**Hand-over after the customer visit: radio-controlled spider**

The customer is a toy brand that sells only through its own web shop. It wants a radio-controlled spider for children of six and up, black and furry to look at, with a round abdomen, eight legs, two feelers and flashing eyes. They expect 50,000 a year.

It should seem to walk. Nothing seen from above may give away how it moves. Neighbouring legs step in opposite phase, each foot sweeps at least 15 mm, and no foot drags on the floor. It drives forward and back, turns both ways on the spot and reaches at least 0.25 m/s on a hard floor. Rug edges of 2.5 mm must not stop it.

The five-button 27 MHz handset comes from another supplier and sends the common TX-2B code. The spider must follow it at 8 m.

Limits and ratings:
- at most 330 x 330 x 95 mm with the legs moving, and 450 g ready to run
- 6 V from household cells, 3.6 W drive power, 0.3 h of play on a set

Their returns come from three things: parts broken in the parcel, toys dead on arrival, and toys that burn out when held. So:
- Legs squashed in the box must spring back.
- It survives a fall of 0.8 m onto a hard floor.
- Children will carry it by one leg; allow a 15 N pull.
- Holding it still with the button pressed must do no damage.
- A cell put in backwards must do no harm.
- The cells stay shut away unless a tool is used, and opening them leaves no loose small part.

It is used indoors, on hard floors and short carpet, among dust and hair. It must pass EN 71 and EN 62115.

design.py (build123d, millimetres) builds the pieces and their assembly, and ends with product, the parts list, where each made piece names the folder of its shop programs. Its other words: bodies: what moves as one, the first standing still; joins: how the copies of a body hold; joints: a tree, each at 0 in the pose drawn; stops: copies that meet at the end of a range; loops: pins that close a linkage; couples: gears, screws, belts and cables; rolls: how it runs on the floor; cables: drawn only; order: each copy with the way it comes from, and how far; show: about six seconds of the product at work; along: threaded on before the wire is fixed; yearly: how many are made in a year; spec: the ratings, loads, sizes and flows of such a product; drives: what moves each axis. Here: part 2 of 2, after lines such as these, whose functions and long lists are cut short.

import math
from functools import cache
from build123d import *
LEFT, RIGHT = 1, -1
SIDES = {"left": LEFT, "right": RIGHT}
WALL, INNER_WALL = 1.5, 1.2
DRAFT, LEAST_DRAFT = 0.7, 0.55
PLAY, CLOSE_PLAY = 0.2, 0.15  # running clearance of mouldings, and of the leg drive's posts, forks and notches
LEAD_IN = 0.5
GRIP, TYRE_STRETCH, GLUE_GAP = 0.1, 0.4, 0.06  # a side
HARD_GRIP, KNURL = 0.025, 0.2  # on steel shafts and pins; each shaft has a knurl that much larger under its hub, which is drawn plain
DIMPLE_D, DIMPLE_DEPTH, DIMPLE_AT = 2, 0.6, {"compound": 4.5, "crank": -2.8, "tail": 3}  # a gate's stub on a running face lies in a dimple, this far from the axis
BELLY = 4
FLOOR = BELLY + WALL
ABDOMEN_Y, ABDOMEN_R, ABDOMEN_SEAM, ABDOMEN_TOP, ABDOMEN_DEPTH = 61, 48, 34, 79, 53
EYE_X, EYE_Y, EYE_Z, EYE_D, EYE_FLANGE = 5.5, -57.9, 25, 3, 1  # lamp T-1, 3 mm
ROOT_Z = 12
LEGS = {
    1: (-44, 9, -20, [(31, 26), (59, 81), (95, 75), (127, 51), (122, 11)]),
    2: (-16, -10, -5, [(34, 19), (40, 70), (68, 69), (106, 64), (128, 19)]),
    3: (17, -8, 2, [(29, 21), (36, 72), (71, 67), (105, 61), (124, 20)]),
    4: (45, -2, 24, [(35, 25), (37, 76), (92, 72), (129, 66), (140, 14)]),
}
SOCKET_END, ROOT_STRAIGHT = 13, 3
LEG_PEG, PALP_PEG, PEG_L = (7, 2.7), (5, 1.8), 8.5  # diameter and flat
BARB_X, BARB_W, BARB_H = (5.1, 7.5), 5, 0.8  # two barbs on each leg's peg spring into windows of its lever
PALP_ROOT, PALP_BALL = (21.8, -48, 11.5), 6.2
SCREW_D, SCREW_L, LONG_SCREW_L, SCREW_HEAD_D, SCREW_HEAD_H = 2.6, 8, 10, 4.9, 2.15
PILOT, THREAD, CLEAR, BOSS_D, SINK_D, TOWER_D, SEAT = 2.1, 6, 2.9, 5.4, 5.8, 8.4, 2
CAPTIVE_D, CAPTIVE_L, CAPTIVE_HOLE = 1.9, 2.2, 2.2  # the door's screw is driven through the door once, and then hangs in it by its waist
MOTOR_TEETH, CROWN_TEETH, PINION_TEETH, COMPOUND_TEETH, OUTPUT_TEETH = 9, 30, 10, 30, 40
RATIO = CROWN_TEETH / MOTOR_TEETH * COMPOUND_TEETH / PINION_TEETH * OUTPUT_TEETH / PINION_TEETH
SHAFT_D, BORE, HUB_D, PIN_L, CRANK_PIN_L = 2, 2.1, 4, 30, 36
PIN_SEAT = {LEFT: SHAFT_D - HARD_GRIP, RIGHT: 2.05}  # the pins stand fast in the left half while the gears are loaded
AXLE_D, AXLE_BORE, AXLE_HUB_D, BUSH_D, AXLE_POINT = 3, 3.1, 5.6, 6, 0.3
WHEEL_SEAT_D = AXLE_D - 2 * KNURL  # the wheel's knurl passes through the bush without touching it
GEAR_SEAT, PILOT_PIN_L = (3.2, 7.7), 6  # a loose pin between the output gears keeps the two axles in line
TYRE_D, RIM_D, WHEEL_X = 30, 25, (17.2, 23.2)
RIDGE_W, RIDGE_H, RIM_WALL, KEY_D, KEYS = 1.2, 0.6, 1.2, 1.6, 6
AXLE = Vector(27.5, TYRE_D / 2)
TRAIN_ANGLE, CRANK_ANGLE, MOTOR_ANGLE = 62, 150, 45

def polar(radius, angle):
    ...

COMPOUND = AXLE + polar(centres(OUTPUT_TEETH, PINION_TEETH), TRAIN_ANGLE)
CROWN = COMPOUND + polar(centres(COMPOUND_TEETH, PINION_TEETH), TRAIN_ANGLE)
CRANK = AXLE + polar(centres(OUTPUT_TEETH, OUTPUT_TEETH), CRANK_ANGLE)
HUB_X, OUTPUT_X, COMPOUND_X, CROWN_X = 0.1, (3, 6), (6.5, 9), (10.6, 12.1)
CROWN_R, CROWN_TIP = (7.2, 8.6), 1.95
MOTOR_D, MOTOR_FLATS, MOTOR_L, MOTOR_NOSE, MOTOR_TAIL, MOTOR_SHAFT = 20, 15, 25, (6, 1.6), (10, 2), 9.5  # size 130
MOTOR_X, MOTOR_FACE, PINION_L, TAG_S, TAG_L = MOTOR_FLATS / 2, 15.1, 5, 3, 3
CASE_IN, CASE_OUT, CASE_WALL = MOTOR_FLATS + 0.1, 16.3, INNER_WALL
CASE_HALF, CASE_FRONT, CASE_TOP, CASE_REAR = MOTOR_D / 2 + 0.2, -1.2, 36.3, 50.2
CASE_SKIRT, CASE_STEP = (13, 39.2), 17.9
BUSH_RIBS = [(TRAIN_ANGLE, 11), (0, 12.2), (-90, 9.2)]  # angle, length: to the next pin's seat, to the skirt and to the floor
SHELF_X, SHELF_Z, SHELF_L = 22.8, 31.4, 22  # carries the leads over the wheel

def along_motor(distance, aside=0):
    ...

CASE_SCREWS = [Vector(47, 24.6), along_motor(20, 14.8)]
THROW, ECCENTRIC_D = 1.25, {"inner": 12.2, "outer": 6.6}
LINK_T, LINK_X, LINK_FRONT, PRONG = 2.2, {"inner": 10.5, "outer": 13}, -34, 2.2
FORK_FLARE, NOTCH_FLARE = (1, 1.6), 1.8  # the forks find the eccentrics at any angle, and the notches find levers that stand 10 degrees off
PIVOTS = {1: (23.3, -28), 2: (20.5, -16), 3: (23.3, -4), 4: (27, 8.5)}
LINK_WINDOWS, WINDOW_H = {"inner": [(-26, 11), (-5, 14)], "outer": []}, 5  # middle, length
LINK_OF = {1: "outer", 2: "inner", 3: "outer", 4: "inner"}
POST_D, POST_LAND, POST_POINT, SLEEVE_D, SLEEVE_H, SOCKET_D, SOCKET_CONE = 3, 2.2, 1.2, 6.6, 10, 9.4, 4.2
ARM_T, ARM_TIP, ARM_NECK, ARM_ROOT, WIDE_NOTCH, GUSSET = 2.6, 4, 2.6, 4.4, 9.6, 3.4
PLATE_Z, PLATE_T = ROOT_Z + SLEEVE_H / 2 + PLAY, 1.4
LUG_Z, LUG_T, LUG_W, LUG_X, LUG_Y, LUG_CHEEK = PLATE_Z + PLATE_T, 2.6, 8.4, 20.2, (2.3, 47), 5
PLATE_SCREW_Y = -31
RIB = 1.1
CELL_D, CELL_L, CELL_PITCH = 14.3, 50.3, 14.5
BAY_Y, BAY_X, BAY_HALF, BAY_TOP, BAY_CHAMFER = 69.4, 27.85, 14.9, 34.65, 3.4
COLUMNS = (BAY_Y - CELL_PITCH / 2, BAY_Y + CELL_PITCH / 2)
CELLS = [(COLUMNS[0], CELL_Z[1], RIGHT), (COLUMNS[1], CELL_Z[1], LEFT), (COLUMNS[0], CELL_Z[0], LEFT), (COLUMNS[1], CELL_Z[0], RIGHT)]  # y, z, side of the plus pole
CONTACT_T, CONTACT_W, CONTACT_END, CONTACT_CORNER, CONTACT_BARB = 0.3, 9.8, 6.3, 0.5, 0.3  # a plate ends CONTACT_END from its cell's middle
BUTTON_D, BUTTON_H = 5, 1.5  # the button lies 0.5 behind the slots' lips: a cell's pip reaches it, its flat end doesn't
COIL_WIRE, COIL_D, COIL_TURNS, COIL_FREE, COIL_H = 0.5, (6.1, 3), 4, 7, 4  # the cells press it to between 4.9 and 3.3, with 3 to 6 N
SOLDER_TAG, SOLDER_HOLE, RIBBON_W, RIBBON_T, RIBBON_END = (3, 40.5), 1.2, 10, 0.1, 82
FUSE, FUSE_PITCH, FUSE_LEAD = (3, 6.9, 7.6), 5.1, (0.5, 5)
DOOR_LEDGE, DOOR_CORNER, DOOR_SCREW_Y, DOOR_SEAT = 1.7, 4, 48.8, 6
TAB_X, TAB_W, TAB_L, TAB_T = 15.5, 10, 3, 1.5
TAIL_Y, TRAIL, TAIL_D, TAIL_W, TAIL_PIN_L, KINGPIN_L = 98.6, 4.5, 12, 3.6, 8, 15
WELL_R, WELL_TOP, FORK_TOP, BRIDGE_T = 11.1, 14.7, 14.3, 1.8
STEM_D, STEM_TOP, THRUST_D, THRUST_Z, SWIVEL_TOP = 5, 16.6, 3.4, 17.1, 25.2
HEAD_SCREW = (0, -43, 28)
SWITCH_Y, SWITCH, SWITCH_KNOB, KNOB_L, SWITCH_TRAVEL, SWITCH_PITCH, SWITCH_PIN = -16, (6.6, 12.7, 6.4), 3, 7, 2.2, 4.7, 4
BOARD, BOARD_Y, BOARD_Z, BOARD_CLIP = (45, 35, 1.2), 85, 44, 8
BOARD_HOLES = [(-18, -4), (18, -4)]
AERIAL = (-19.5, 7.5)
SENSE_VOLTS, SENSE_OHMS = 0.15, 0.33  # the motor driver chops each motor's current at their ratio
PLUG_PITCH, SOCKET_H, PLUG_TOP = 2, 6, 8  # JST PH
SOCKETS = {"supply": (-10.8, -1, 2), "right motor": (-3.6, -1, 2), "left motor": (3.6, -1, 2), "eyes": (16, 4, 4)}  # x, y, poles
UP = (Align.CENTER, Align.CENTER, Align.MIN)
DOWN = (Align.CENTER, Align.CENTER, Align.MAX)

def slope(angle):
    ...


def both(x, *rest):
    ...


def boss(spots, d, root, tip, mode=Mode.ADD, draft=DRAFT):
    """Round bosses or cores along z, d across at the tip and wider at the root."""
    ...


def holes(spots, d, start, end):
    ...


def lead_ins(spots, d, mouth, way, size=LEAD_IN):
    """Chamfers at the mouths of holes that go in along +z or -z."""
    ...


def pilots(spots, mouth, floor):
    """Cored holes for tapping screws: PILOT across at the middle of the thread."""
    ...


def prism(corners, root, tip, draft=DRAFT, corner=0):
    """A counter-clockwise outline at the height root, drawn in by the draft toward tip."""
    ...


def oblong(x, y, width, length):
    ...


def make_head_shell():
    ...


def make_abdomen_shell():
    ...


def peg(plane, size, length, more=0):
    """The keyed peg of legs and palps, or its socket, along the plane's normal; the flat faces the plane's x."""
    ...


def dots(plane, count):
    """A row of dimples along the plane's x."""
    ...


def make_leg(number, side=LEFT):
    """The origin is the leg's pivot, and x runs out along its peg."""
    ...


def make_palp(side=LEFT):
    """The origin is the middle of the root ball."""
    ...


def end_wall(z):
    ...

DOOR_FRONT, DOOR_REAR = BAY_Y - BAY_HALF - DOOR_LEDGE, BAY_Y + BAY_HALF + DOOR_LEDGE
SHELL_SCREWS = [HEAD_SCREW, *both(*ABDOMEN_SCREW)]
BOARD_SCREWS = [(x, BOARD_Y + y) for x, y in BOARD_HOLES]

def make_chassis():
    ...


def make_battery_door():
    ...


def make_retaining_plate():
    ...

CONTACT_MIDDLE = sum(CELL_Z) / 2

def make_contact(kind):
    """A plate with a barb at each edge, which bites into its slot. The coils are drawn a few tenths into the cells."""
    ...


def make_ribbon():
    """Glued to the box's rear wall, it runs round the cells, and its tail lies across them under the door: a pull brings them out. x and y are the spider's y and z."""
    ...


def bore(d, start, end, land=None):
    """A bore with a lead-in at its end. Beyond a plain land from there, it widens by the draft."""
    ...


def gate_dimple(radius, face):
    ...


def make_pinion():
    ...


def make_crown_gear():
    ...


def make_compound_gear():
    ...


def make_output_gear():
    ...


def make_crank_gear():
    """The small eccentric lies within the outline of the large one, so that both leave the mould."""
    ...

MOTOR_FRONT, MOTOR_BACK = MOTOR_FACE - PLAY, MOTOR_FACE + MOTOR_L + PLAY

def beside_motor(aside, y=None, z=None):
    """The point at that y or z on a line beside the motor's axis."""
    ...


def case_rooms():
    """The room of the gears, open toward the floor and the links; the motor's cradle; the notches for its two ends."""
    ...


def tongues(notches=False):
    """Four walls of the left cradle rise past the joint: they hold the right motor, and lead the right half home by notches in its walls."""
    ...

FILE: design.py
@cache
def make_gearbox_half(side):
    half, back = CASE_HALF + CASE_WALL, MOTOR_BACK + CASE_WALL
    front, rear, skirt, step, top = CASE_FRONT - CASE_WALL, CASE_REAR + CASE_WALL, CASE_SKIRT[1] + CASE_WALL, CASE_STEP - CASE_WALL, CASE_TOP + CASE_WALL
    outline = [(front, LUG_Z), (CASE_SKIRT[0], LUG_Z), (CASE_SKIRT[0], FLOOR), (skirt, FLOOR), (skirt, step), (rear, step), beside_motor(-half, y=rear),
               along_motor(back, -half), along_motor(back, half), beside_motor(half, z=top), (front, top)]
    with BuildPart() as case:
        add(prism(outline, 0, CASE_OUT, LEAST_DRAFT, corner=1.2))
        add(tongues(notches=side == RIGHT), mode=Mode.ADD if side == LEFT else Mode.SUBTRACT)
        add(case_rooms(), mode=Mode.SUBTRACT)

        # the axle's ribbed bush, and the blind seats of the gear pins; the compound gear's seat makes way for the crown
        boss([AXLE], BUSH_D, CASE_IN, GEAR_SEAT[1] + PLAY)
        for angle, length in BUSH_RIBS:
            add(prism([AXLE + Vector(c).rotate(Axis.Z, angle) for c in oblong(length / 2, 0, length, RIB)], CASE_IN, COMPOUND_X[1] + 2 * PLAY, LEAST_DRAFT))
        boss([AXLE], BOSS_D, CASE_OUT, WHEEL_X[0] - PLAY)
        holes([AXLE], AXLE_BORE, 0, WHEEL_X[0])
        lead_ins([AXLE], AXLE_BORE, GEAR_SEAT[1] + PLAY, 1)
        boss([COMPOUND], BOSS_D, CASE_IN, COMPOUND_X[1] + PLAY)
        boss([CROWN], 2 * CROWN_R[1] + 1.8, COMPOUND_X[1], CROWN_X[1] + PLAY, Mode.SUBTRACT)
        boss([CROWN], BOSS_D, CASE_IN, CROWN_X[1] + PLAY)
        boss([CRANK], BOSS_D - 0.6, CASE_OUT, CRANK_PIN_L / 2 + CASE_WALL)
        for spot, mouth, length in ((COMPOUND, COMPOUND_X[1] + PLAY, PIN_L), (CROWN, CROWN_X[1] + PLAY, PIN_L), (CRANK, CASE_IN, CRANK_PIN_L)):
            holes([spot], PIN_SEAT[side], mouth, length / 2 + (PLAY if side == RIGHT else 0))
            lead_ins([spot], PIN_SEAT[side], mouth, 1, 0.4)

        # closing screws: sunk in the left half, biting in the right one
        boss(CASE_SCREWS[:1], TOWER_D - 0.4, CASE_IN, 0, draft=LEAST_DRAFT)
        boss(CASE_SCREWS[1:], TOWER_D, 0, CASE_OUT, draft=LEAST_DRAFT)
        if side == LEFT:
            boss(CASE_SCREWS, SINK_D - 0.2, CASE_OUT, SEAT, Mode.SUBTRACT, draft=LEAST_DRAFT)
            holes(CASE_SCREWS, CLEAR, 0, SEAT)
        else:
            boss(CASE_SCREWS, SINK_D - 0.8, CASE_OUT, SCREW_L - 1, Mode.SUBTRACT)
            pilots(CASE_SCREWS, 0, SCREW_L)

        add(prism(oblong(AXLE.X, SHELF_Z, SHELF_L, INNER_WALL), CASE_IN + 0.5, SHELF_X, LEAST_DRAFT))

        # forked lugs for the screws into the chassis, with a cheek on each side of the screw's head
        for y in LUG_Y:
            with BuildPart():
                add(prism(oblong(y, LUG_Z + (LUG_T + LUG_CHEEK) / 2, LUG_W, LUG_T + LUG_CHEEK), CASE_IN + 0.5, LUG_X + 2.8, LEAST_DRAFT))
                add(prism(oblong(y, LUG_Z + LUG_T + LUG_CHEEK, LUG_W - 2 * INNER_WALL, 2 * LUG_CHEEK), LUG_X + 2.8, CASE_IN, LEAST_DRAFT), mode=Mode.SUBTRACT)
                with BuildSketch(Plane.YZ.offset(y)):
                    Polygon((LUG_Z + LUG_T + LUG_CHEEK, CASE_IN + 0.5), (LUG_Z + LUG_T + LUG_CHEEK, LUG_X + 3), (LUG_Z + LUG_T + 0.5, LUG_X + 3), align=None)
                extrude(amount=LUG_W, both=True, mode=Mode.SUBTRACT)
            with BuildSketch(Plane.XZ.offset(-LUG_Z)):
                with Locations((y, LUG_X + 2)):
                    SlotCenterToCenter(4, CLEAR, rotation=90)
            extrude(amount=2 * LUG_T, both=True, mode=Mode.SUBTRACT)
    return case.part if side == LEFT else mirror(case.part, Plane.XY)


def axle_profile():
    """Radius and z; a cone leads from the journal down to the wheel's seat."""
    start, (step, end), journal, seat = GEAR_SEAT[0], WHEEL_X, AXLE_D / 2, WHEEL_SEAT_D / 2
    return [(0, start), (journal - AXLE_POINT, start), (journal, start + AXLE_POINT), (journal, step - (journal - seat) / slope(30)), (seat, step),
            (seat, end - AXLE_POINT), (seat - AXLE_POINT, end), (0, end)]


def make_axle():  # knurled under the gear and under the wheel
    with BuildPart() as axle:
        with BuildSketch(Plane.XZ):
            Polygon(*axle_profile(), align=None)
        revolve(axis=Axis.Z)
    return axle.part


TREAD = sum(WHEEL_X) / 2


def key_spots(radius):
    return [polar(radius, 360 * (k + 0.5) / KEYS) for k in range(KEYS)]


def make_wheel():  # a ridge round the rim keeps the tyre on, and keys across it drive the tyre
    inner, outer = WHEEL_X
    with BuildPart() as wheel:
        for end, way in ((inner, -1), (outer, 1)):
            boss([(0, 0)], RIM_D, TREAD, end, draft=1)
            boss([(0, 0)], RIM_D + 2 * RIDGE_H, TREAD, TREAD + way * RIDGE_W / 2, draft=5)
            boss(key_spots(RIM_D / 2), KEY_D, TREAD, end, draft=1)
        boss([(0, 0)], RIM_D - 2 * RIM_WALL, outer, inner + WALL, Mode.SUBTRACT, 1)
        boss([(0, 0)], AXLE_HUB_D, inner + WALL, outer)
        holes([(0, 0)], WHEEL_SEAT_D - HARD_GRIP, inner, outer)
        chamfer(wheel.faces().sort_by(Axis.Z)[0].inner_wires()[0].edges(), 0.25)
    return wheel.part


def make_tyre():  # its bore is drawn as moulded, before it is stretched over the rim
    inside = RIM_D / 2 - TYRE_STRETCH
    with BuildPart() as tyre:
        with BuildSketch(Plane.XZ) as section:
            with Locations((inside, TREAD)):
                Rectangle(TYRE_D / 2 - inside, WHEEL_X[1] - WHEEL_X[0], align=(Align.MIN, Align.CENTER))
                fillet(section.vertices().group_by(Axis.X)[-1], 1)
                Rectangle(2 * RIDGE_H, RIDGE_W + PLAY, mode=Mode.SUBTRACT)
        revolve(axis=Axis.Z)
        holes(key_spots(inside), KEY_D + PLAY, *WHEEL_X)
    return tyre.part


# ---------------------------------------------------------------- links, levers and tail wheel


def make_link(which):
    """x and y are the spider's y and z at mid-stroke. The fork takes the eccentric; the notches take the levers' arms."""
    slot, notch = ECCENTRIC_D[which] + CLOSE_PLAY, ARM_TIP + CLOSE_PLAY
    low, high, fork, top = FLOOR + 0.05, PLATE_Z - PLAY, slot / 2 + PRONG, CRANK.Y + THROW + 2.5
    front = CRANK.X - fork
    foot = [(front, high + 1.5 * GUSSET), (front - GUSSET, high)] if which == "outer" else [(front, high)]
    with BuildPart() as link:
        with BuildSketch() as outline:
            Polygon((LINK_FRONT, low), (CRANK.X + fork, low), (CRANK.X + fork, top), (front, top), *foot, (LINK_FRONT, high), align=None)
            fillet(outline.vertices(), 0.8)
            with Locations((CRANK.X, top)):
                SlotCenterToCenter(2 * (top - CRANK.Y + THROW + 0.1), slot, rotation=90, mode=Mode.SUBTRACT)
                Polygon(*both(slot / 2 + FORK_FLARE[0], 0), *both(-slot / 2, -FORK_FLARE[1]), align=None, mode=Mode.SUBTRACT)
            for y, length in LINK_WINDOWS[which]:
                with Locations((y, (low + high) / 2)):
                    SlotOverall(length, WINDOW_H, mode=Mode.SUBTRACT)
            for number, (_, y) in PIVOTS.items():
                if LINK_OF[number] == which or which == "outer":
                    with Locations((y, low)):
                        RectangleRounded(notch if LINK_OF[number] == which else WIDE_NOTCH, 2 * (ROOT_Z + ARM_T / 2 + PLAY + 0.05 - low), 0.4, mode=Mode.SUBTRACT)
                        Polygon(*both(-notch / 2 - NOTCH_FLARE, 0), *both(notch / 2, ROOT_Z - ARM_T / 2 - 2 * PLAY - low), align=None, mode=Mode.SUBTRACT)
        extrude(amount=LINK_T / 2, both=True)
    return link.part


def arm_length(number):
    return PIVOTS[number][0] - LINK_X[LINK_OF[number]]


def lever_socket(length=PEG_L + 1):
    return peg(Plane((SOCKET_END - PEG_L - 0.4, 0, 0), (0, 1, 0), (1, 0, 0)), LEG_PEG, length)


def make_lever(number):
    """The socket points along x. Turned over, the same lever serves the right side."""
    arm, heading = arm_length(number), 180 - LEGS[number][0]
    with BuildPart() as lever:
        boss([(0, 0)], SLEEVE_D, 0, SLEEVE_H / 2)
        boss([(0, 0)], SLEEVE_D, 0, -SLEEVE_H / 2)
        with BuildSketch():
            Polygon((0, 0), (SOCKET_END, 0), (SOCKET_END, SOCKET_D / 2), (SOCKET_CONE, SOCKET_D / 2), (0, SLEEVE_D / 2 - 0.6), align=None)
        revolve(axis=Axis.X)
        with BuildSketch(Plane.XY.rotated((0, 0, heading))):
            Polygon((0, -ARM_ROOT / 2), (arm - 2, -ARM_NECK / 2), (arm, -ARM_NECK / 2), (arm, ARM_NECK / 2), (arm - 2, ARM_NECK / 2), (0, ARM_ROOT / 2), align=None)
            with Locations((arm, 0)):
                Circle(ARM_TIP / 2)
            with Locations((arm + LINK_T / 2 - PLAY + ARM_TIP / 2, 0)):
                Rectangle(ARM_TIP, ARM_TIP, mode=Mode.SUBTRACT)
        extrude(amount=ARM_T / 2, both=True)
        for up in (1, -1):
            dots(Plane(polar(SLEEVE_D / 2 + 1, heading) + (0, 0, up * ARM_T / 2), polar(1, heading), (0, 0, up)), number)
        add(lever_socket(), mode=Mode.SUBTRACT)
        chamfer(lever.faces().sort_by(Axis.X)[-1].inner_wires()[0].edges(), LEAD_IN)
        with Locations((sum(BARB_X) / 2, 0)):
            Box(BARB_X[1] - BARB_X[0] + 2 * PLAY, BARB_W + 2 * PLAY, SOCKET_D + 1, mode=Mode.SUBTRACT)
        holes([(0, 0)], POST_D + CLOSE_PLAY, -SLEEVE_H / 2, SLEEVE_H / 2)
        chamfer([e for end in (0, -1) for e in lever.faces().sort_by(Axis.Z)[end].inner_wires()[0].edges()], 0.3)
    return lever.part


def make_tail_fork():
    eye, bridge = 2.8, FORK_TOP - BRIDGE_T
    with BuildPart() as fork:
        add(prism(oblong(0, TRAIL / 2, TAIL_PIN_L + 0.2, 16), FORK_TOP, 2, LEAST_DRAFT))
        with BuildSketch(Plane.YZ):
            with BuildLine():
                cheek = Polyline((TRAIL + eye, TAIL_D / 2), (TRAIL + eye + 0.3, FORK_TOP), (-3.6, FORK_TOP), (-3.5, bridge), (TRAIL - eye, TAIL_D / 2))
                ThreePointArc(cheek @ 1, (TRAIL, TAIL_D / 2 - eye), cheek @ 0)
            make_face()
        extrude(amount=TAIL_PIN_L, both=True, mode=Mode.INTERSECT)
        add(prism(oblong(0, TRAIL / 2, TAIL_W + 2 * PLAY + 0.2, 16), 2, bridge, LEAST_DRAFT), mode=Mode.SUBTRACT)
        boss([(0, 0)], STEM_D, FORK_TOP, STEM_TOP)
        boss([(0, 0)], THRUST_D, STEM_TOP, THRUST_Z)
        bore(SHAFT_D - HARD_GRIP, bridge, THRUST_Z)
        with Locations(Plane.YZ * Pos(TRAIL, TAIL_D / 2)):
            Cylinder((SHAFT_D - HARD_GRIP) / 2, 2 * TAIL_PIN_L, mode=Mode.SUBTRACT)
    return fork.part


def make_tail_wheel():
    with BuildPart() as wheel:
        Cylinder(TAIL_D / 2, TAIL_W)
        fillet(wheel.edges().filter_by(GeomType.CIRCLE), 1.3)
        Cylinder(BORE / 2, TAIL_W, mode=Mode.SUBTRACT)
        gate_dimple(DIMPLE_AT["tail"], TAIL_W / 2)
    return wheel.part


# ---------------------------------------------------------------- board and bought parts

BOARD_OUTLINE = [(-BOARD[0] / 2, -BOARD[1] / 2), (BOARD[0] / 2, -BOARD[1] / 2), (BOARD[0] / 2, BOARD[1] / 2 - BOARD_CLIP), (BOARD[0] / 2 - BOARD_CLIP, BOARD[1] / 2),
                 (BOARD_CLIP - BOARD[0] / 2, BOARD[1] / 2), (-BOARD[0] / 2, BOARD[1] / 2 - BOARD_CLIP)]


def make_receiver_board():
    with BuildPart() as board:
        with BuildSketch():
            Polygon(*BOARD_OUTLINE, align=None)
            with Locations(*BOARD_HOLES):
                Circle(CLEAR / 2, mode=Mode.SUBTRACT)
        extrude(amount=BOARD[2])
    return board.part


def make_motor():
    """The shaft runs along +z from the front face."""
    with BuildPart() as motor:
        with BuildSketch():
            Circle(MOTOR_D / 2)
            Rectangle(MOTOR_D, MOTOR_FLATS, mode=Mode.INTERSECT)
        extrude(amount=-MOTOR_L)
        Cylinder(MOTOR_NOSE[0] / 2, MOTOR_NOSE[1], align=UP)
        with Locations((0, 0, -MOTOR_L)):
            Cylinder(MOTOR_TAIL[0] / 2, MOTOR_TAIL[1], align=DOWN)
        with Locations(*both(TAG_S, 0, -MOTOR_L - MOTOR_TAIL[1])):
            Box(0.4, 2, TAG_L, align=DOWN)
        holes([(0, 0)], SHAFT_D + 0.05, 1 - MOTOR_L, MOTOR_NOSE[1])
    return motor.part


def make_motor_shaft():
    with BuildPart() as shaft:
        with Locations((0, 0, MOTOR_SHAFT)):
            Cylinder(SHAFT_D / 2, MOTOR_SHAFT + MOTOR_L - 1.05, align=DOWN)
    return shaft.part


def make_suppressor():
    """A ceramic capacitor whose leads lie against the motor's tags."""
    with BuildPart() as capacitor:
        with Locations((0, 0, -MOTOR_L - MOTOR_TAIL[1] - 1.6)):
            Cylinder(1.8, 1.6)
            Box(2 * TAG_S - 0.4, 0.5, 0.5)
    return capacitor.part


def make_fuse():
    """The origin is the end of the lead that is soldered to the battery's plus tag."""
    with BuildPart() as fuse:
        with Locations((0, -FUSE_PITCH / 2, FUSE_LEAD[1])):
            Box(*FUSE, align=UP)
        fillet(fuse.edges(), 0.6)
        with Locations((0, 0), (0, -FUSE_PITCH)):
            Box(FUSE_LEAD[0], FUSE_LEAD[0], FUSE_LEAD[1] + 1, align=UP)
    return fuse.part


def make_switch():
    with BuildPart() as switch:
        Box(*SWITCH, align=UP)
        Box(SWITCH_KNOB + 0.1, SWITCH_KNOB + SWITCH_TRAVEL, 3, align=UP, mode=Mode.SUBTRACT)
        with Locations(*[(0, k * SWITCH_PITCH, SWITCH[2]) for k in (-1, 0, 1)]):
            Box(1.2, 0.6, SWITCH_PIN, align=UP)
    return switch.part


def make_switch_knob():
    with BuildPart() as knob:
        with Locations((0, 0, 2.95)):
            Box(SWITCH_KNOB, SWITCH_KNOB, KNOB_L + 2.95, align=DOWN)
    return knob.part


def make_socket(poles):
    with BuildPart() as socket:
        Box(poles * PLUG_PITCH + 1.9, 4.5, SOCKET_H, align=UP)
        with Locations((0, 0, 1.5)):
            Box(poles * PLUG_PITCH + 0.9, 3.5, SOCKET_H, align=UP, mode=Mode.SUBTRACT)
        with Locations((0, -2, 2.5)):
            Box(1.2, 1, SOCKET_H, align=UP, mode=Mode.SUBTRACT)
    return socket.part


def make_plug(poles):
    with BuildPart() as plug:
        with Locations((0, 0, 1.5)):
            Box(poles * PLUG_PITCH + 0.94, 3.54, PLUG_TOP - 1.5, align=UP)
        with Locations((0, -2, 2.6)):
            Box(1, 0.5, PLUG_TOP - 2.6, align=UP)
    return plug.part


def make_eye():
    with BuildPart() as eye:
        Cylinder(EYE_D / 2, 5.16, align=UP)
        fillet(eye.edges().sort_by(Axis.Z)[-1], 1.45)
        Cylinder(1.9, EYE_FLANGE, align=UP)
        with Locations(*both(1.25, 0)):
            Box(0.5, 0.5, 4, align=DOWN)
    return eye.part


def make_cell():
    with BuildPart() as cell:
        Cylinder(CELL_D / 2, CELL_L - 1.2, align=UP)
        fillet(cell.edges().filter_by(GeomType.CIRCLE), 0.5)
        Cylinder(2.55, CELL_L, align=UP)
    return cell.part


def make_screw(length, captive=False):
    with BuildPart() as screw:
        with BuildSketch(Plane.XZ) as profile:
            Polygon((0, -length), (0.25, -length), (SCREW_D / 2, 2.08 - length), (SCREW_D / 2, 0), (SCREW_HEAD_D / 2, 0), (SCREW_HEAD_D / 2, SCREW_HEAD_H), (0, SCREW_HEAD_H), align=None)
            fillet(profile.vertices().group_by(Axis.X)[-1].sort_by(Axis.Y)[-1], 0.9)
            if captive:
                with Locations((CAPTIVE_D / 2, 0)):
                    Rectangle(SCREW_D, CAPTIVE_L, align=(Align.MIN, Align.MAX), mode=Mode.SUBTRACT)
        revolve(axis=Axis.Z)
        with Locations((0, 0, SCREW_HEAD_H)):
            Box(2.6, 0.6, 1.1, align=DOWN, mode=Mode.SUBTRACT)
            Box(0.6, 2.6, 1.1, align=DOWN, mode=Mode.SUBTRACT)
    return screw.part


def make_push_nut():
    """Its dished middle bites on the pin; the slits between its claws are not drawn"""
    grip = (SHAFT_D - HARD_GRIP) / 2
    with BuildPart() as nut:
        with BuildSketch(Plane.XZ):
            Polygon((grip, 0.6), (2.2, 0), (3.5, 0), (3.5, 0.25), (2.3, 0.25), (grip, 0.9), align=None)
        revolve(axis=Axis.Z)
    return nut.part


def make_pin(length):
    with BuildPart() as pin:
        Cylinder(SHAFT_D / 2, length, align=UP)
        chamfer(pin.edges().filter_by(GeomType.CIRCLE), 0.2)
    return pin.part


# ---------------------------------------------------------------- places; the two cranks stand at opposite ends of their strokes


def stroke(which, side):
    return THROW * side * (1 if which == "inner" else -1)


def swing(number, side):
    """How far a leg stands behind its middle position."""
    return -math.degrees(math.asin(stroke(LINK_OF[number], side) / arm_length(number)))


def leg_way(number, side):
    way = polar(1, LEGS[number][0] + swing(number, side))
    return Vector(side * way.X, way.Y)


def on_pivot(number, side, roll):
    x, y = PIVOTS[number]
    return Plane((side * x, y, ROOT_Z), leg_way(number, side), (0, 0, 1)).location * Rot(roll, 0, 0)


def on_shaft(spot, side, turn=0):
    return Plane((0, spot.X, spot.Y), Vector(0, 1, 0).rotate(Axis.X, turn), (side, 0, 0)).location


def meshed(turn, count, toward, other):
    """The angle of a gear that lies in the direction "toward" from one that stands at "turn"."""
    return toward + 180 + ((toward - turn) * count + 180) / other


OUTPUT_TURN = meshed(0, OUTPUT_TEETH, CRANK_ANGLE + 180, OUTPUT_TEETH)
COMPOUND_TURN = meshed(OUTPUT_TURN, OUTPUT_TEETH, TRAIN_ANGLE, PINION_TEETH)
CROWN_TURN = meshed(COMPOUND_TURN, COMPOUND_TEETH, TRAIN_ANGLE, PINION_TEETH)
PINION_TURN = ((CROWN_TURN - MOTOR_ANGLE) * CROWN_TEETH + 180) / MOTOR_TEETH
MOTOR_WAY, MOTOR_ASIDE = Vector(0, 1, 0).rotate(Axis.X, MOTOR_ANGLE), Vector(0, 0, 1).rotate(Axis.X, MOTOR_ANGLE)


def motor_point(side, distance, aside=0):
    return Vector(side * MOTOR_X, CROWN.X, CROWN.Y) + MOTOR_WAY * distance + MOTOR_ASIDE * aside


def on_motor(side):
    return Plane(motor_point(side, MOTOR_FACE), MOTOR_ASIDE, -MOTOR_WAY).location


def on_motor_shaft(side):
    tooth = polar(1, PINION_TURN)
    return Plane(motor_point(side, MOTOR_FACE - MOTOR_SHAFT), Vector(side * tooth.X, 0, 0) + MOTOR_ASIDE * tooth.Y, MOTOR_WAY).location


def on_end_wall(side, y):
    return Plane((side * end_wall(0), y, 0), (0, -side, 0), (-side, 0, -slope(LEAST_DRAFT))).location


def on_cell(y, z, plus):
    """The cell's pip lies on its button."""
    return on_shaft(Vector(y, z), plus) * Pos(0, 0, end_wall(z) - BUTTON_H - CELL_L)


def on_fuse():
    return on_end_wall(RIGHT, COLUMNS[0]) * Plane((0, SOLDER_TAG[1] - 3, CONTACT_T + FUSE_LEAD[0] / 2), (0, 0, 1), (0, 1, 0)).location


def on_board(name):
    x, y, _ = SOCKETS[name]
    return Pos(x, BOARD_Y + y, BOARD_Z + BOARD[2])


if __name__ == "__main__":
    sides = list(SIDES.values())
    levers = {number: make_lever(number) for number in LEGS}
    links = {which: make_link(which) for which in LINK_X}
    pinion, crown, compound, output, crank = make_pinion(), make_crown_gear(), make_compound_gear(), make_output_gear(), make_crank_gear()
    axle, wheel, tyre, motor, shaft, suppressor = make_axle(), make_wheel(), make_tyre(), make_motor(), make_motor_shaft(), make_suppressor()
    screw, pin, cell, eye, double = make_screw(SCREW_L), make_pin(PIN_L), make_cell(), make_eye(), make_contact("double")
    socket, plug, long_screw = make_socket(2), make_plug(2), make_screw(LONG_SCREW_L)
    leg = lambda number, side: on_pivot(number, side, side * LEGS[number][1]) * make_leg(number, side)
    lever = lambda number: [on_pivot(number, side, 90 - 90 * side) * levers[number] for side in sides]
    link = lambda which: [Pos(side * LINK_X[which], stroke(which, side), 0) * Plane.YZ.location * links[which] for side in sides]
    from_below, end_for_end = Rot(180, 0, 0), Pos(0, 2 * CONTACT_MIDDLE) * Rot(0, 0, 180)
    assembly = Compound(children=[
        Pos() * make_chassis(),  # Chassis-1
        Pos() * make_head_shell(),  # Head shell-1
        Pos() * make_abdomen_shell(),  # Abdomen shell-1
        leg(1, LEFT),  # Left leg 1-1
        leg(2, LEFT),  # Left leg 2-1
        leg(3, LEFT),  # Left leg 3-1
        leg(4, LEFT),  # Left leg 4-1
        leg(1, RIGHT),  # Right leg 1-1
        leg(2, RIGHT),  # Right leg 2-1
        leg(3, RIGHT),  # Right leg 3-1
        leg(4, RIGHT),  # Right leg 4-1
        Pos(both(*PALP_ROOT)[0]) * make_palp(LEFT),  # Left palp-1
        Pos(both(*PALP_ROOT)[1]) * make_palp(RIGHT),  # Right palp-1
        *[Pos(spot) * Rot(90, 0, 0) * eye for spot in both(EYE_X, EYE_Y, EYE_Z)],  # Eye
        *lever(1),  # Lever 1
        *lever(2),  # Lever 2
        *lever(3),  # Lever 3
        *lever(4),  # Lever 4
        *link("inner"),  # Inner link
        *link("outer"),  # Outer link
        Pos(0, 0, PLATE_Z) * make_retaining_plate(),  # Retaining plate-1
        Plane.YZ.location * make_gearbox_half(LEFT),  # Left gearbox half-1
        Plane.YZ.location * make_gearbox_half(RIGHT),  # Right gearbox half-1
        *[on_motor(side) * motor for side in sides],  # Motor
        *[on_motor(side) * shaft for side in sides],  # Motor shaft
        *[on_motor(side) * suppressor for side in sides],  # Suppressor
        *[on_motor_shaft(side) * pinion for side in sides],  # Pinion
        *[on_shaft(CROWN, side, CROWN_TURN) * crown for side in sides],  # Crown gear
        *[on_shaft(COMPOUND, side, COMPOUND_TURN) * compound for side in sides],  # Compound gear
        *[on_shaft(AXLE, side, OUTPUT_TURN) * output for side in sides],  # Output gear
        *[on_shaft(CRANK, side, 90 - 90 * side) * crank for side in sides],  # Crank gear
        *[on_shaft(spot, LEFT) * Pos(0, 0, -PIN_L / 2) * pin for spot in (CROWN, COMPOUND)],  # Gear pin
        on_shaft(CRANK, LEFT) * Pos(0, 0, -CRANK_PIN_L / 2) * make_pin(CRANK_PIN_L),  # Crank pin-1
        *[on_shaft(AXLE, side) * axle for side in sides],  # Axle
        on_shaft(AXLE, LEFT) * Pos(0, 0, -PILOT_PIN_L / 2) * make_pin(PILOT_PIN_L),  # Pilot pin-1
        *[on_shaft(AXLE, side) * wheel for side in sides],  # Wheel
        *[on_shaft(AXLE, side) * tyre for side in sides],  # Tyre
        Pos(0, TAIL_Y, 0) * make_tail_fork(),  # Tail fork-1
        on_shaft(Vector(TAIL_Y + TRAIL, TAIL_D / 2), LEFT) * make_tail_wheel(),  # Tail wheel-1
        on_shaft(Vector(TAIL_Y + TRAIL, TAIL_D / 2), LEFT) * Pos(0, 0, -TAIL_PIN_L / 2) * make_pin(TAIL_PIN_L),  # Tail pin-1
        Pos(0, TAIL_Y, FORK_TOP - BRIDGE_T) * make_pin(KINGPIN_L),  # Kingpin-1
        Pos(0, TAIL_Y, SWIVEL_TOP + PLAY) * make_push_nut(),  # Push nut-1
        Pos() * make_battery_door(),  # Battery door-1
        *[on_end_wall(LEFT, y) * turn * double for y, turn in zip(COLUMNS, (Pos(), end_for_end))],  # Double contact
        on_end_wall(RIGHT, BAY_Y) * make_contact("bridge"),  # Bridge contact-1
        on_end_wall(RIGHT, COLUMNS[0]) * make_contact("plus"),  # Plus contact-1
        on_end_wall(RIGHT, COLUMNS[1]) * make_contact("minus"),  # Minus contact-1
        on_fuse() * make_fuse(),  # Fuse-1
        Plane.YZ.location * make_ribbon(),  # Ribbon-1
        *[on_cell(*place) * cell for place in CELLS],  # Cell
        Pos(0, SWITCH_Y, PLATE_Z - SWITCH[2]) * make_switch(),  # Switch-1
        Pos(0, SWITCH_Y - SWITCH_TRAVEL / 2, PLATE_Z - SWITCH[2]) * make_switch_knob(),  # Switch knob-1
        Pos(0, BOARD_Y, BOARD_Z) * make_receiver_board(),  # Receiver board-1
        *[on_board(name) * socket for name in list(SOCKETS)[:3]],  # Socket
        *[on_board(name) * plug for name in list(SOCKETS)[:3]],  # Plug
        on_board("eyes") * make_socket(4),  # Eye socket-1
        on_board("eyes") * make_plug(4),  # Eye plug-1
        *[on_shaft(spot, LEFT) * Pos(0, 0, SEAT) * screw for spot in CASE_SCREWS],  # Gearbox screw
        *[Pos(*spot, LUG_Z + LUG_T) * long_screw for y in LUG_Y for spot in both(LUG_X, y)],  # Mounting screw
        Pos(0, PLATE_SCREW_Y, LUG_Z) * screw,  # Plate screw-1
        *[Pos(*spot, BOARD_Z + BOARD[2]) * screw for spot in BOARD_SCREWS],  # Board screw
        *[Pos(x, y, z - SEAT) * from_below * screw for x, y, z in SHELL_SCREWS],  # Shell screw
        Pos(0, DOOR_SCREW_Y, DOOR_SEAT) * from_below * make_screw(SCREW_L, captive=True),  # Door screw-1
    ])


# ---------------------------------------------------------------- product

FLOCK = "#211f27 felt"
ABS, POM = "ABS", "acetal (POM)"
TPE = "TPE"


def made(name, material, finish):
    return {name: {"folder": name.lower().replace(" ", "_"), "material": material, "finish": finish}}


pieces = {}
for names, material, finish in [
    (["Chassis", "Head shell", "Abdomen shell"], ABS, FLOCK),
    ([f"{hand.title()} {part}" for hand in SIDES for part in [*(f"leg {number}" for number in LEGS), "palp"]], TPE, FLOCK),
    (["Battery door", "Retaining plate", "Left gearbox half", "Right gearbox half", "Wheel"], ABS, "black plastic"),
    ([*(f"Lever {number}" for number in LEGS), "Tail fork", "Tail wheel"], POM, "black plastic"),
    (["Pinion", "Crown gear", "Compound gear", "Output gear", "Crank gear", "Inner link", "Outer link"], POM, "white plastic"),
    (["Tyre"], TPE, "black rubber"),
    (["Axle"], "cold-heading steel C10C", "nickel"),
    (["Receiver board"], "FR4", "green plastic"),
]:
    for name in names:
        pieces |= made(name, material, finish)
COIL = f"conical coil of {COIL_WIRE} wire, {COIL_FREE} mm free"
for name, kind, grams in [("Double", f"upright pair with button and {COIL}", 0.7), ("Bridge", f"side-by-side pair with button and {COIL}", 0.8),
                          ("Plus", "single with button and solder tag", 0.35), ("Minus", f"single with solder tag and {COIL}", 0.45)]:
    pieces[f"{name} contact"] = {"bought": f"AA battery contact, {kind}", "finish": "nickel", "material": "spring steel", "grams": grams, "flexible": True}
MOTOR_NAME, SWITCH_NAME = "brushed DC motor, size 130, knurled shaft, 6 V, 8000 rpm at 1 mN m and 0.3 A, 0.8 A stall", "slide switch SS12D10, 7 mm knob, 3 A"
pieces |= {
    "Motor": {"bought": MOTOR_NAME, "finish": "zinc steel", "material": "steel", "grams": 16.2},
    "Motor shaft": {"bought": MOTOR_NAME, "finish": "steel", "material": "steel", "grams": 0.8},
    "Suppressor": {"bought": "ceramic capacitor 2.2 nF 50 V", "finish": "orange plastic", "grams": 0.1},  # no larger: its charging current counts toward the driver's limit
    "Switch": {"bought": SWITCH_NAME, "finish": "zinc steel", "grams": 1.2},
    "Switch knob": {"bought": SWITCH_NAME, "finish": "black plastic", "grams": 0.2},
    "Socket": {"bought": "JST B2B-PH-K socket, 2 A", "finish": "white plastic", "grams": 0.15},
    "Plug": {"bought": "JST PHR-2 plug, 2 A", "finish": "white plastic", "grams": 0.15},
    "Eye socket": {"bought": "JST B4B-PH-K socket, 2 A", "finish": "white plastic", "grams": 0.25},
    "Eye plug": {"bought": "JST PHR-4 plug, 2 A", "finish": "white plastic", "grams": 0.25},
    "Eye": {"bought": "LED 3", "finish": "clear"},  # self-flashing
    "Cell": {"bought": "CELL AA", "grams": 23},  # alkaline
    "Fuse": {"bought": "resettable PTC fuse RHEF070, 0.7 A hold, 1.4 A trip, 16 V", "finish": "yellow plastic", "grams": 0.3},
    "Ribbon": {"bought": "polyester ribbon, 10 mm", "finish": "black fabric", "material": "fabric", "grams": 0.1},
    "Gear pin": {"bought": f"ISO2338 {SHAFT_D}x{PIN_L}"},
    "Crank pin": {"bought": f"ISO2338 {SHAFT_D}x{CRANK_PIN_L}"},
    "Tail pin": {"bought": f"toy axle {SHAFT_D} x {TAIL_PIN_L}, knurled at one end", "finish": "steel", "material": "steel", "grams": 0.2},
    "Pilot pin": {"bought": f"ISO2338 {SHAFT_D}x{PILOT_PIN_L}"},
    "Kingpin": {"bought": f"toy axle {SHAFT_D} x {KINGPIN_L}, knurled at one end", "finish": "steel", "material": "steel", "grams": 0.35},
    "Push nut": {"bought": f"push-on retaining washer for a {SHAFT_D} mm shaft", "finish": "blackened steel", "material": "spring steel", "grams": 0.1},
    "Door screw": {"bought": f"captive tapping screw {SCREW_D} x {SCREW_L}, waisted under the head", "finish": "zinc steel", "material": "steel", "grams": 0.5,
                   "threads": [{"male": True, "d": SCREW_D, "pitch": -1.17, "from": [0, 0, -CAPTIVE_L], "to": [0, 0, -SCREW_L]}]},
    **{f"{where} screw": {"bought": f"TAPPING {SCREW_D}x{SCREW_L}"} for where in ("Gearbox", "Plate", "Board", "Shell")},
    "Mounting screw": {"bought": f"TAPPING {SCREW_D}x{LONG_SCREW_L}"},
}

X, Y, Z = Vector(1, 0, 0), Vector(0, 1, 0), Vector(0, 0, 1)
bodies = {"frame": [], "tail fork": ["Tail fork-1", "Tail pin-1", "Kingpin-1", "Push nut-1"], "tail wheel": ["Tail wheel-1"], "switch knob": ["Switch knob-1"]}
joints = [
    {"name": "tail swivel", "type": "hinge", "on": "frame", "moves": "tail fork", "at": (0, TAIL_Y, (THRUST_Z + SWIVEL_TOP) / 2), "axis": Z},
    {"name": "tail wheel", "type": "hinge", "on": "tail fork", "moves": "tail wheel", "at": (0, TAIL_Y + TRAIL, TAIL_D / 2), "axis": X},
    {"name": "power switch", "type": "slide", "on": "frame", "moves": "switch knob", "at": (0, SWITCH_Y, PLATE_Z - SWITCH[2] + 1.5), "axis": Y, "range": [0, SWITCH_TRAVEL],
     "holds_by": ["Switch knob-1", "Switch-1"]},
]

joins = [
    # The contacts are pushed into their slots, where their barbs bite into the walls
    *[[contact, "Chassis-1", "snap"] for contact in ("Double contact-1", "Double contact-2", "Bridge contact-1", "Plus contact-1", "Minus contact-1")],
    ["Fuse-1", "Plus contact-1", "solder"],
    ["Ribbon-1", "Chassis-1", "glue"],
    *[[f"Socket-{k}", "Receiver board-1", "solder"] for k in (1, 2, 3)],
    *[[f"Plug-{k}", f"Socket-{k}", "press"] for k in (1, 2, 3)],
    ["Eye socket-1", "Receiver board-1", "solder"],
    ["Eye plug-1", "Eye socket-1", "press"],
    *[[pin, "Tail fork-1", "press"] for pin in ("Tail pin-1", "Kingpin-1")],
    ["Push nut-1", "Kingpin-1", "press"],
    *[[pin, "Left gearbox half-1", "press"] for pin in ("Gear pin-1", "Gear pin-2", "Crank pin-1")],
]
couples, loops, drives = [], [], []
MOTOR_RPM, MOTOR_RATED, MOTOR_STALL, EFFICIENCY = 8000, 0.001, 0.0033, 0.63  # N m
RATED_AMPS, STALL_AMPS, RIPPLE_AMPS = 0.3, 0.8, 0.07  # while the driver chops, the mean current lies up to RIPPLE_AMPS under its limit
MOTOR_PEAK = MOTOR_RATED + (MOTOR_STALL - MOTOR_RATED) * (SENSE_VOLTS / SENSE_OHMS - RIPPLE_AMPS - RATED_AMPS) / (STALL_AMPS - RATED_AMPS)  # at the driver's limit
for k, (hand, side) in enumerate(SIDES.items(), 1):
    bodies |= {
        f"{hand} wheel": [f"Axle-{k}", f"Output gear-{k}", f"Wheel-{k}", f"Tyre-{k}"],
        f"{hand} compound": [f"Compound gear-{k}"],
        f"{hand} crown": [f"Crown gear-{k}"],
        f"{hand} crank": [f"Crank gear-{k}"],
        f"{hand} rotor": [f"Motor shaft-{k}", f"Pinion-{k}"],
    }
    for name, spot, x in (("wheel", AXLE, CASE_IN - 3), ("compound", COMPOUND, COMPOUND_X[0]), ("crown", CROWN, COMPOUND_X[1]), ("crank", CRANK, OUTPUT_X[1])):
        joints.append({"name": f"{hand} {name}", "type": "hinge", "on": "frame", "moves": f"{hand} {name}", "at": (side * x, spot.X, spot.Y), "axis": X})
    joints.append({"name": f"{hand} rotor", "type": "hinge", "on": "frame", "moves": f"{hand} rotor", "at": motor_point(side, MOTOR_FACE), "axis": MOTOR_WAY})
    couples += [
        {"follows": f"{hand} compound", "drive": f"{hand} wheel", "ratio": -OUTPUT_TEETH / PINION_TEETH, "between": [f"Compound gear-{k}", f"Output gear-{k}"]},
        {"follows": f"{hand} crown", "drive": f"{hand} compound", "ratio": -COMPOUND_TEETH / PINION_TEETH, "between": [f"Crown gear-{k}", f"Compound gear-{k}"]},
        {"follows": f"{hand} rotor", "drive": f"{hand} crown", "ratio": -side * CROWN_TEETH / MOTOR_TEETH, "between": [f"Pinion-{k}", f"Crown gear-{k}"]},
        {"follows": f"{hand} crank", "drive": f"{hand} wheel", "ratio": -1, "between": [f"Crank gear-{k}", f"Output gear-{k}"]},
    ]
    drives.append({"joint": f"{hand} wheel", "by": [f"Motor-{k}", f"Motor shaft-{k}"], "rated": MOTOR_RATED * RATIO * EFFICIENCY, "peak": MOTOR_PEAK * RATIO * EFFICIENCY,
                   "speed": 6 * MOTOR_RPM / RATIO})
    for which, x in LINK_X.items():
        name = f"{hand} {which} link"
        bodies[name] = [f"{which.title()} link-{k}"]
        joints.append({"name": name, "type": "slide", "on": "frame", "moves": name, "at": (side * x, PIVOTS[2][1], ROOT_Z), "axis": Y, "range": sorted([0, -2 * stroke(which, side)])})
        loops.append({"between": [name, f"{hand} crank"], "type": "slot", "at": (side * x, CRANK.X + stroke(which, side), CRANK.Y), "axis": X, "along": Z})
    for number, (x, y) in PIVOTS.items():
        name, which = f"{hand} leg {number}", LINK_OF[number]
        bodies[name] = [f"Lever {number}-{k}", f"{name.capitalize()}-1"]
        joints.append({"name": name, "type": "hinge", "on": "frame", "moves": name, "at": (side * x, y, ROOT_Z), "axis": Z * side, "range": sorted([0, -2 * swing(number, side)])})
        tip = Vector(x, y) - polar(arm_length(number), swing(number, side))
        loops.append({"between": [f"{hand} {which} link", name], "type": "slot", "at": (side * tip.X, tip.Y, ROOT_Z), "axis": Z, "along": X})
        joins.append([f"{name.capitalize()}-1", f"Lever {number}-{k}", "press"])  # and barbed
    joins += [[f"{a}-{k}", f"{b}-{k}", how] for a, b, how in (("Pinion", "Motor shaft", "press"), ("Output gear", "Axle", "press"), ("Wheel", "Axle", "press"),
                                                              ("Tyre", "Wheel", "press"), ("Suppressor", "Motor", "solder"))]
    joins += [[f"Eye-{k}", "Head shell-1", "glue"], [f"{hand.title()} palp-1", "Chassis-1", "glue"]]  # palps: cyanoacrylate, on polyolefin primer in the TPE socket
bodies["left wheel"].append("Pilot pin-1")


def put(copies, way=None, travel=40, **more):
    return {"put": [copies] if isinstance(copies, str) else copies, **({"from": way, "travel": travel} if way else {}), **more}


def numbered(name, count):
    return [f"{name}-{k}" for k in range(1, count + 1)]


order = []
for k, (hand, side) in enumerate(SIDES.items(), 1):
    order += [
        {"group": f"{hand} motor", "steps": [put([f"Motor-{k}", f"Motor shaft-{k}"]), put(f"Pinion-{k}", -MOTOR_WAY, 10), put(f"Suppressor-{k}", MOTOR_WAY, 8)]},
        {"group": f"{hand} axle", "steps": [put(f"Axle-{k}"), put(f"Output gear-{k}", -X * side, 10)]},
        {"group": f"{hand} wheel", "steps": [put(f"Wheel-{k}"), put(f"Tyre-{k}", X * side, 10)]},
    ]
order += [
    {"group": "gearbox", "steps": [
        put("Left gearbox half-1"), put([*numbered("Gear pin", 2), "Crank pin-1"], -X),
        *[put(part, -X, 50) for part in ("Crown gear-1", "Compound gear-1", "@left axle", "Pilot pin-1", "Crank gear-1", "@left motor", "Crank gear-2", "@right axle",
                                         "Compound gear-2", "@right motor", "Crown gear-2", "Right gearbox half-1")],
        put(numbered("Gearbox screw", 2), X, 30), put("@left wheel", X, 12), put("@right wheel", -X, 12)]},
    {"group": "tail", "steps": [put("Tail fork-1"), put("Kingpin-1", Z, 10), put("Tail wheel-1", -Z, 15), put("Tail pin-1", X, 12)]},
    {"group": "board", "steps": [put("Receiver board-1"), put([*numbered("Socket", 3), "Eye socket-1"], Z, 10)]},
    {"group": "head", "steps": [put("Head shell-1"), *[put(f"Eye-{k}", path=[Y * 7, -Z * 15]) for k in (1, 2)]]},
    put("Chassis-1"),
    put([*numbered("Double contact", 2), "Plus contact-1", "Minus contact-1"], -Z, 45), put("Bridge contact-1", -Z, 25), put("Fuse-1", Z, 15), put("Ribbon-1", -Z, 35),
    put("@tail", -Z, 30), put("Push nut-1", Z, 30),
    put(["Switch-1", "Switch knob-1"], Z, 45),
    *[put(numbered(f"Lever {number}", 2), Z, 45) for number in LEGS],
    put(numbered("Inner link", 2), Z, 45), put(numbered("Outer link", 2), Z, 45),
    put("Retaining plate-1", Z), put("Plate screw-1", Z),
    put("@board", Z, 20), put(numbered("Board screw", 2), Z, 20),
    put("@gearbox", Z, 60), put(numbered("Mounting screw", 4), Z, 65),
    put([*numbered("Plug", 3), "Eye plug-1"], Z, 30),
    put("Left palp-1", X, 60), put("Right palp-1", -X, 60),
    put("@head", Z, 60), put("Shell screw-1", -Z),
    put("Abdomen shell-1", Z, 45), put(["Shell screw-2", "Shell screw-3"], -Z, 50),
    *[put(f"{hand.title()} leg {number}-1", leg_way(number, side), 50) for number in (4, 3, 2, 1) for hand, side in SIDES.items()],
    *[put(f"Cell-{k}", -Z) for k in (1, 2, 3, 4)],
    put("Battery door-1", turn={"at": (0, DOOR_REAR - PLAY, BELLY), "axis": X, "angle": 15}, path=[-Y.rotate(Axis.X, 15) * (TAB_L + 0.8), -Z * 15]),
    put("Door screw-1", -Z, 15),
]


def lead(d, colour, *points):
    """A wire through points, each with the way that it runs there."""
    return {"d": d, "finish": f"{colour} plastic", "through": [["frame", Vector(at), Vector(way).normalized()] for at, way in points]}


def pole(name, k):
    x, y, poles = SOCKETS[name]
    return Vector(x + (k - (poles - 1) / 2) * PLUG_PITCH, BOARD_Y + y, BOARD_Z + BOARD[2] + PLUG_TOP)


def through_waist(side, x, z):
    """From head to abdomen, on the gearbox's shelf."""
    return [((side * x, 0, z), Y), ((side * x, AXLE.X + SHELF_L / 4, z), Y)]


# Rails: 6 V from the four cells, through the resettable fuse on the plus tag (against a short), the slide switch (the only hard stop: it cuts both drives) and a MOSFET
# against a reversed supply: 0.6 A running, 0.95 A for a moment. 3.3 V, 3 mA, from the board's regulator for the detector and the RX-2B decoder, which follows any TX-2B handset.
# Each motor: one bridge of a DRV8847 (1 A) and two chokes, by a 24 AWG pair from its own plug. The bridge chops at 0.45 A, so a jammed motor takes 0.4 A and 1.25 W, and warms by 45 K.
# Eyes: a resistor each on 6 V, 16 mA, by four 28 AWG wires.
# The aerial is a stiff solid wire, soldered to the board and free at its far end. There are no brakes, encoders, sensors or fans.
TAG_X, SWITCH_TOP = CONTACT_T / 2 - end_wall(SOLDER_TAG[1]), PLATE_Z + SWITCH_PIN
cables = [
    lead(1.2, "red", ((0, SWITCH_Y, SWITCH_TOP), Z), ((-11, -11, 30), (-1, 0.6, 0.3)), *through_waist(RIGHT, 19.6, 33), ((-22, 42, 35), (-0.3, 1, 0.3)),
         ((on_fuse() * Pos(0, -FUSE_PITCH, 0.8)).position, Y)),
    lead(1.2, "red", ((0, SWITCH_Y - SWITCH_PITCH, SWITCH_TOP), Z), ((-10, -15, 33), (-1, 0.8, 0.3)), *through_waist(RIGHT, 18, 34.8), ((-19, 58, 50), (0, 1, 0.8)),
         ((-16, 76, 62), (0.6, 1, 0)), (pole("supply", 1), -Z)),
    lead(1.2, "black", ((TAG_X, COLUMNS[1], SOLDER_TAG[1]), Z), ((-26, 78, 53), (0.3, 0.2, 1)), ((-18.5, 81, 60), X), (pole("supply", 0), -Z)),
    *[lead(1.2, colour, (motor_point(side, MOTOR_FACE + MOTOR_L + MOTOR_TAIL[1] + TAG_L, TAG_S * (1 - 2 * k)), (0, 1, 0.4)), (pole(f"{hand} motor", k), -Z))
      for hand, side in SIDES.items() for k, colour in enumerate(("yellow", "blue"))],
    *[lead(0.8, ("white", "grey")[k % 2], ((x, EYE_Y + 4, EYE_Z), Y), ((x * 1.3, HEAD_SCREW[1], 26 + k), (0, 1, 0.2)), ((10 + k, -20, 32 + k), (0.5, 1, 0.1)),
           *through_waist(LEFT, 18 + k % 2, 33 + k // 2), ((18.5 + k, 58, 48), (0, 1, 0.8)), ((pole("eyes", k).X, 80, 60), Y), (pole("eyes", k), -Z))
      for k, x in enumerate(side * EYE_X + pin for side in (RIGHT, LEFT) for pin in (-1.25, 1.25))],
    lead(0.9, "green", ((AERIAL[0], BOARD_Y + AERIAL[1], BOARD_Z + BOARD[2]), Z), ((-26, 86, 58), (-0.7, -0.7, 0.2)), ((-32, ABDOMEN_Y, 62.5), -Y), ((-23, 38, 62.5), (1, -1, 0)),
         ((0, 28.5, 62.5), X), ((23, 38, 62.5), (1, 1, 0))),
]

product = {
    "name": "Radio-controlled spider",
    "yearly": 50000,
    "pieces": pieces,
    "bodies": bodies,
    "joins": joins,
    "joints": joints,
    "stops": [{"joint": "power switch", "at": at, "between": ["Switch knob-1", "Switch-1"]} for at in (0, SWITCH_TRAVEL)],
    "couples": couples,
    "loops": loops,
    "drives": drives,
    "rolls": {"along": -Y, "wheels": [["left wheel", "Tyre-1"], ["right wheel", "Tyre-2"], ["tail wheel", "Tail wheel-1"]]},
    "cables": cables,
    "order": order,
    "show": [
        {"light": True, "seconds": 0.5},
        {"move": {"roll": 380}, "seconds": 3, "steady": True},
        {"move": {"roll": 0}, "seconds": 2.5, "steady": True},
    ],
    "spec": {"size": [300, 300, 85], "grams": 345, "volts": 6, "watts": 3.6, "run_hours": 0.3},
}
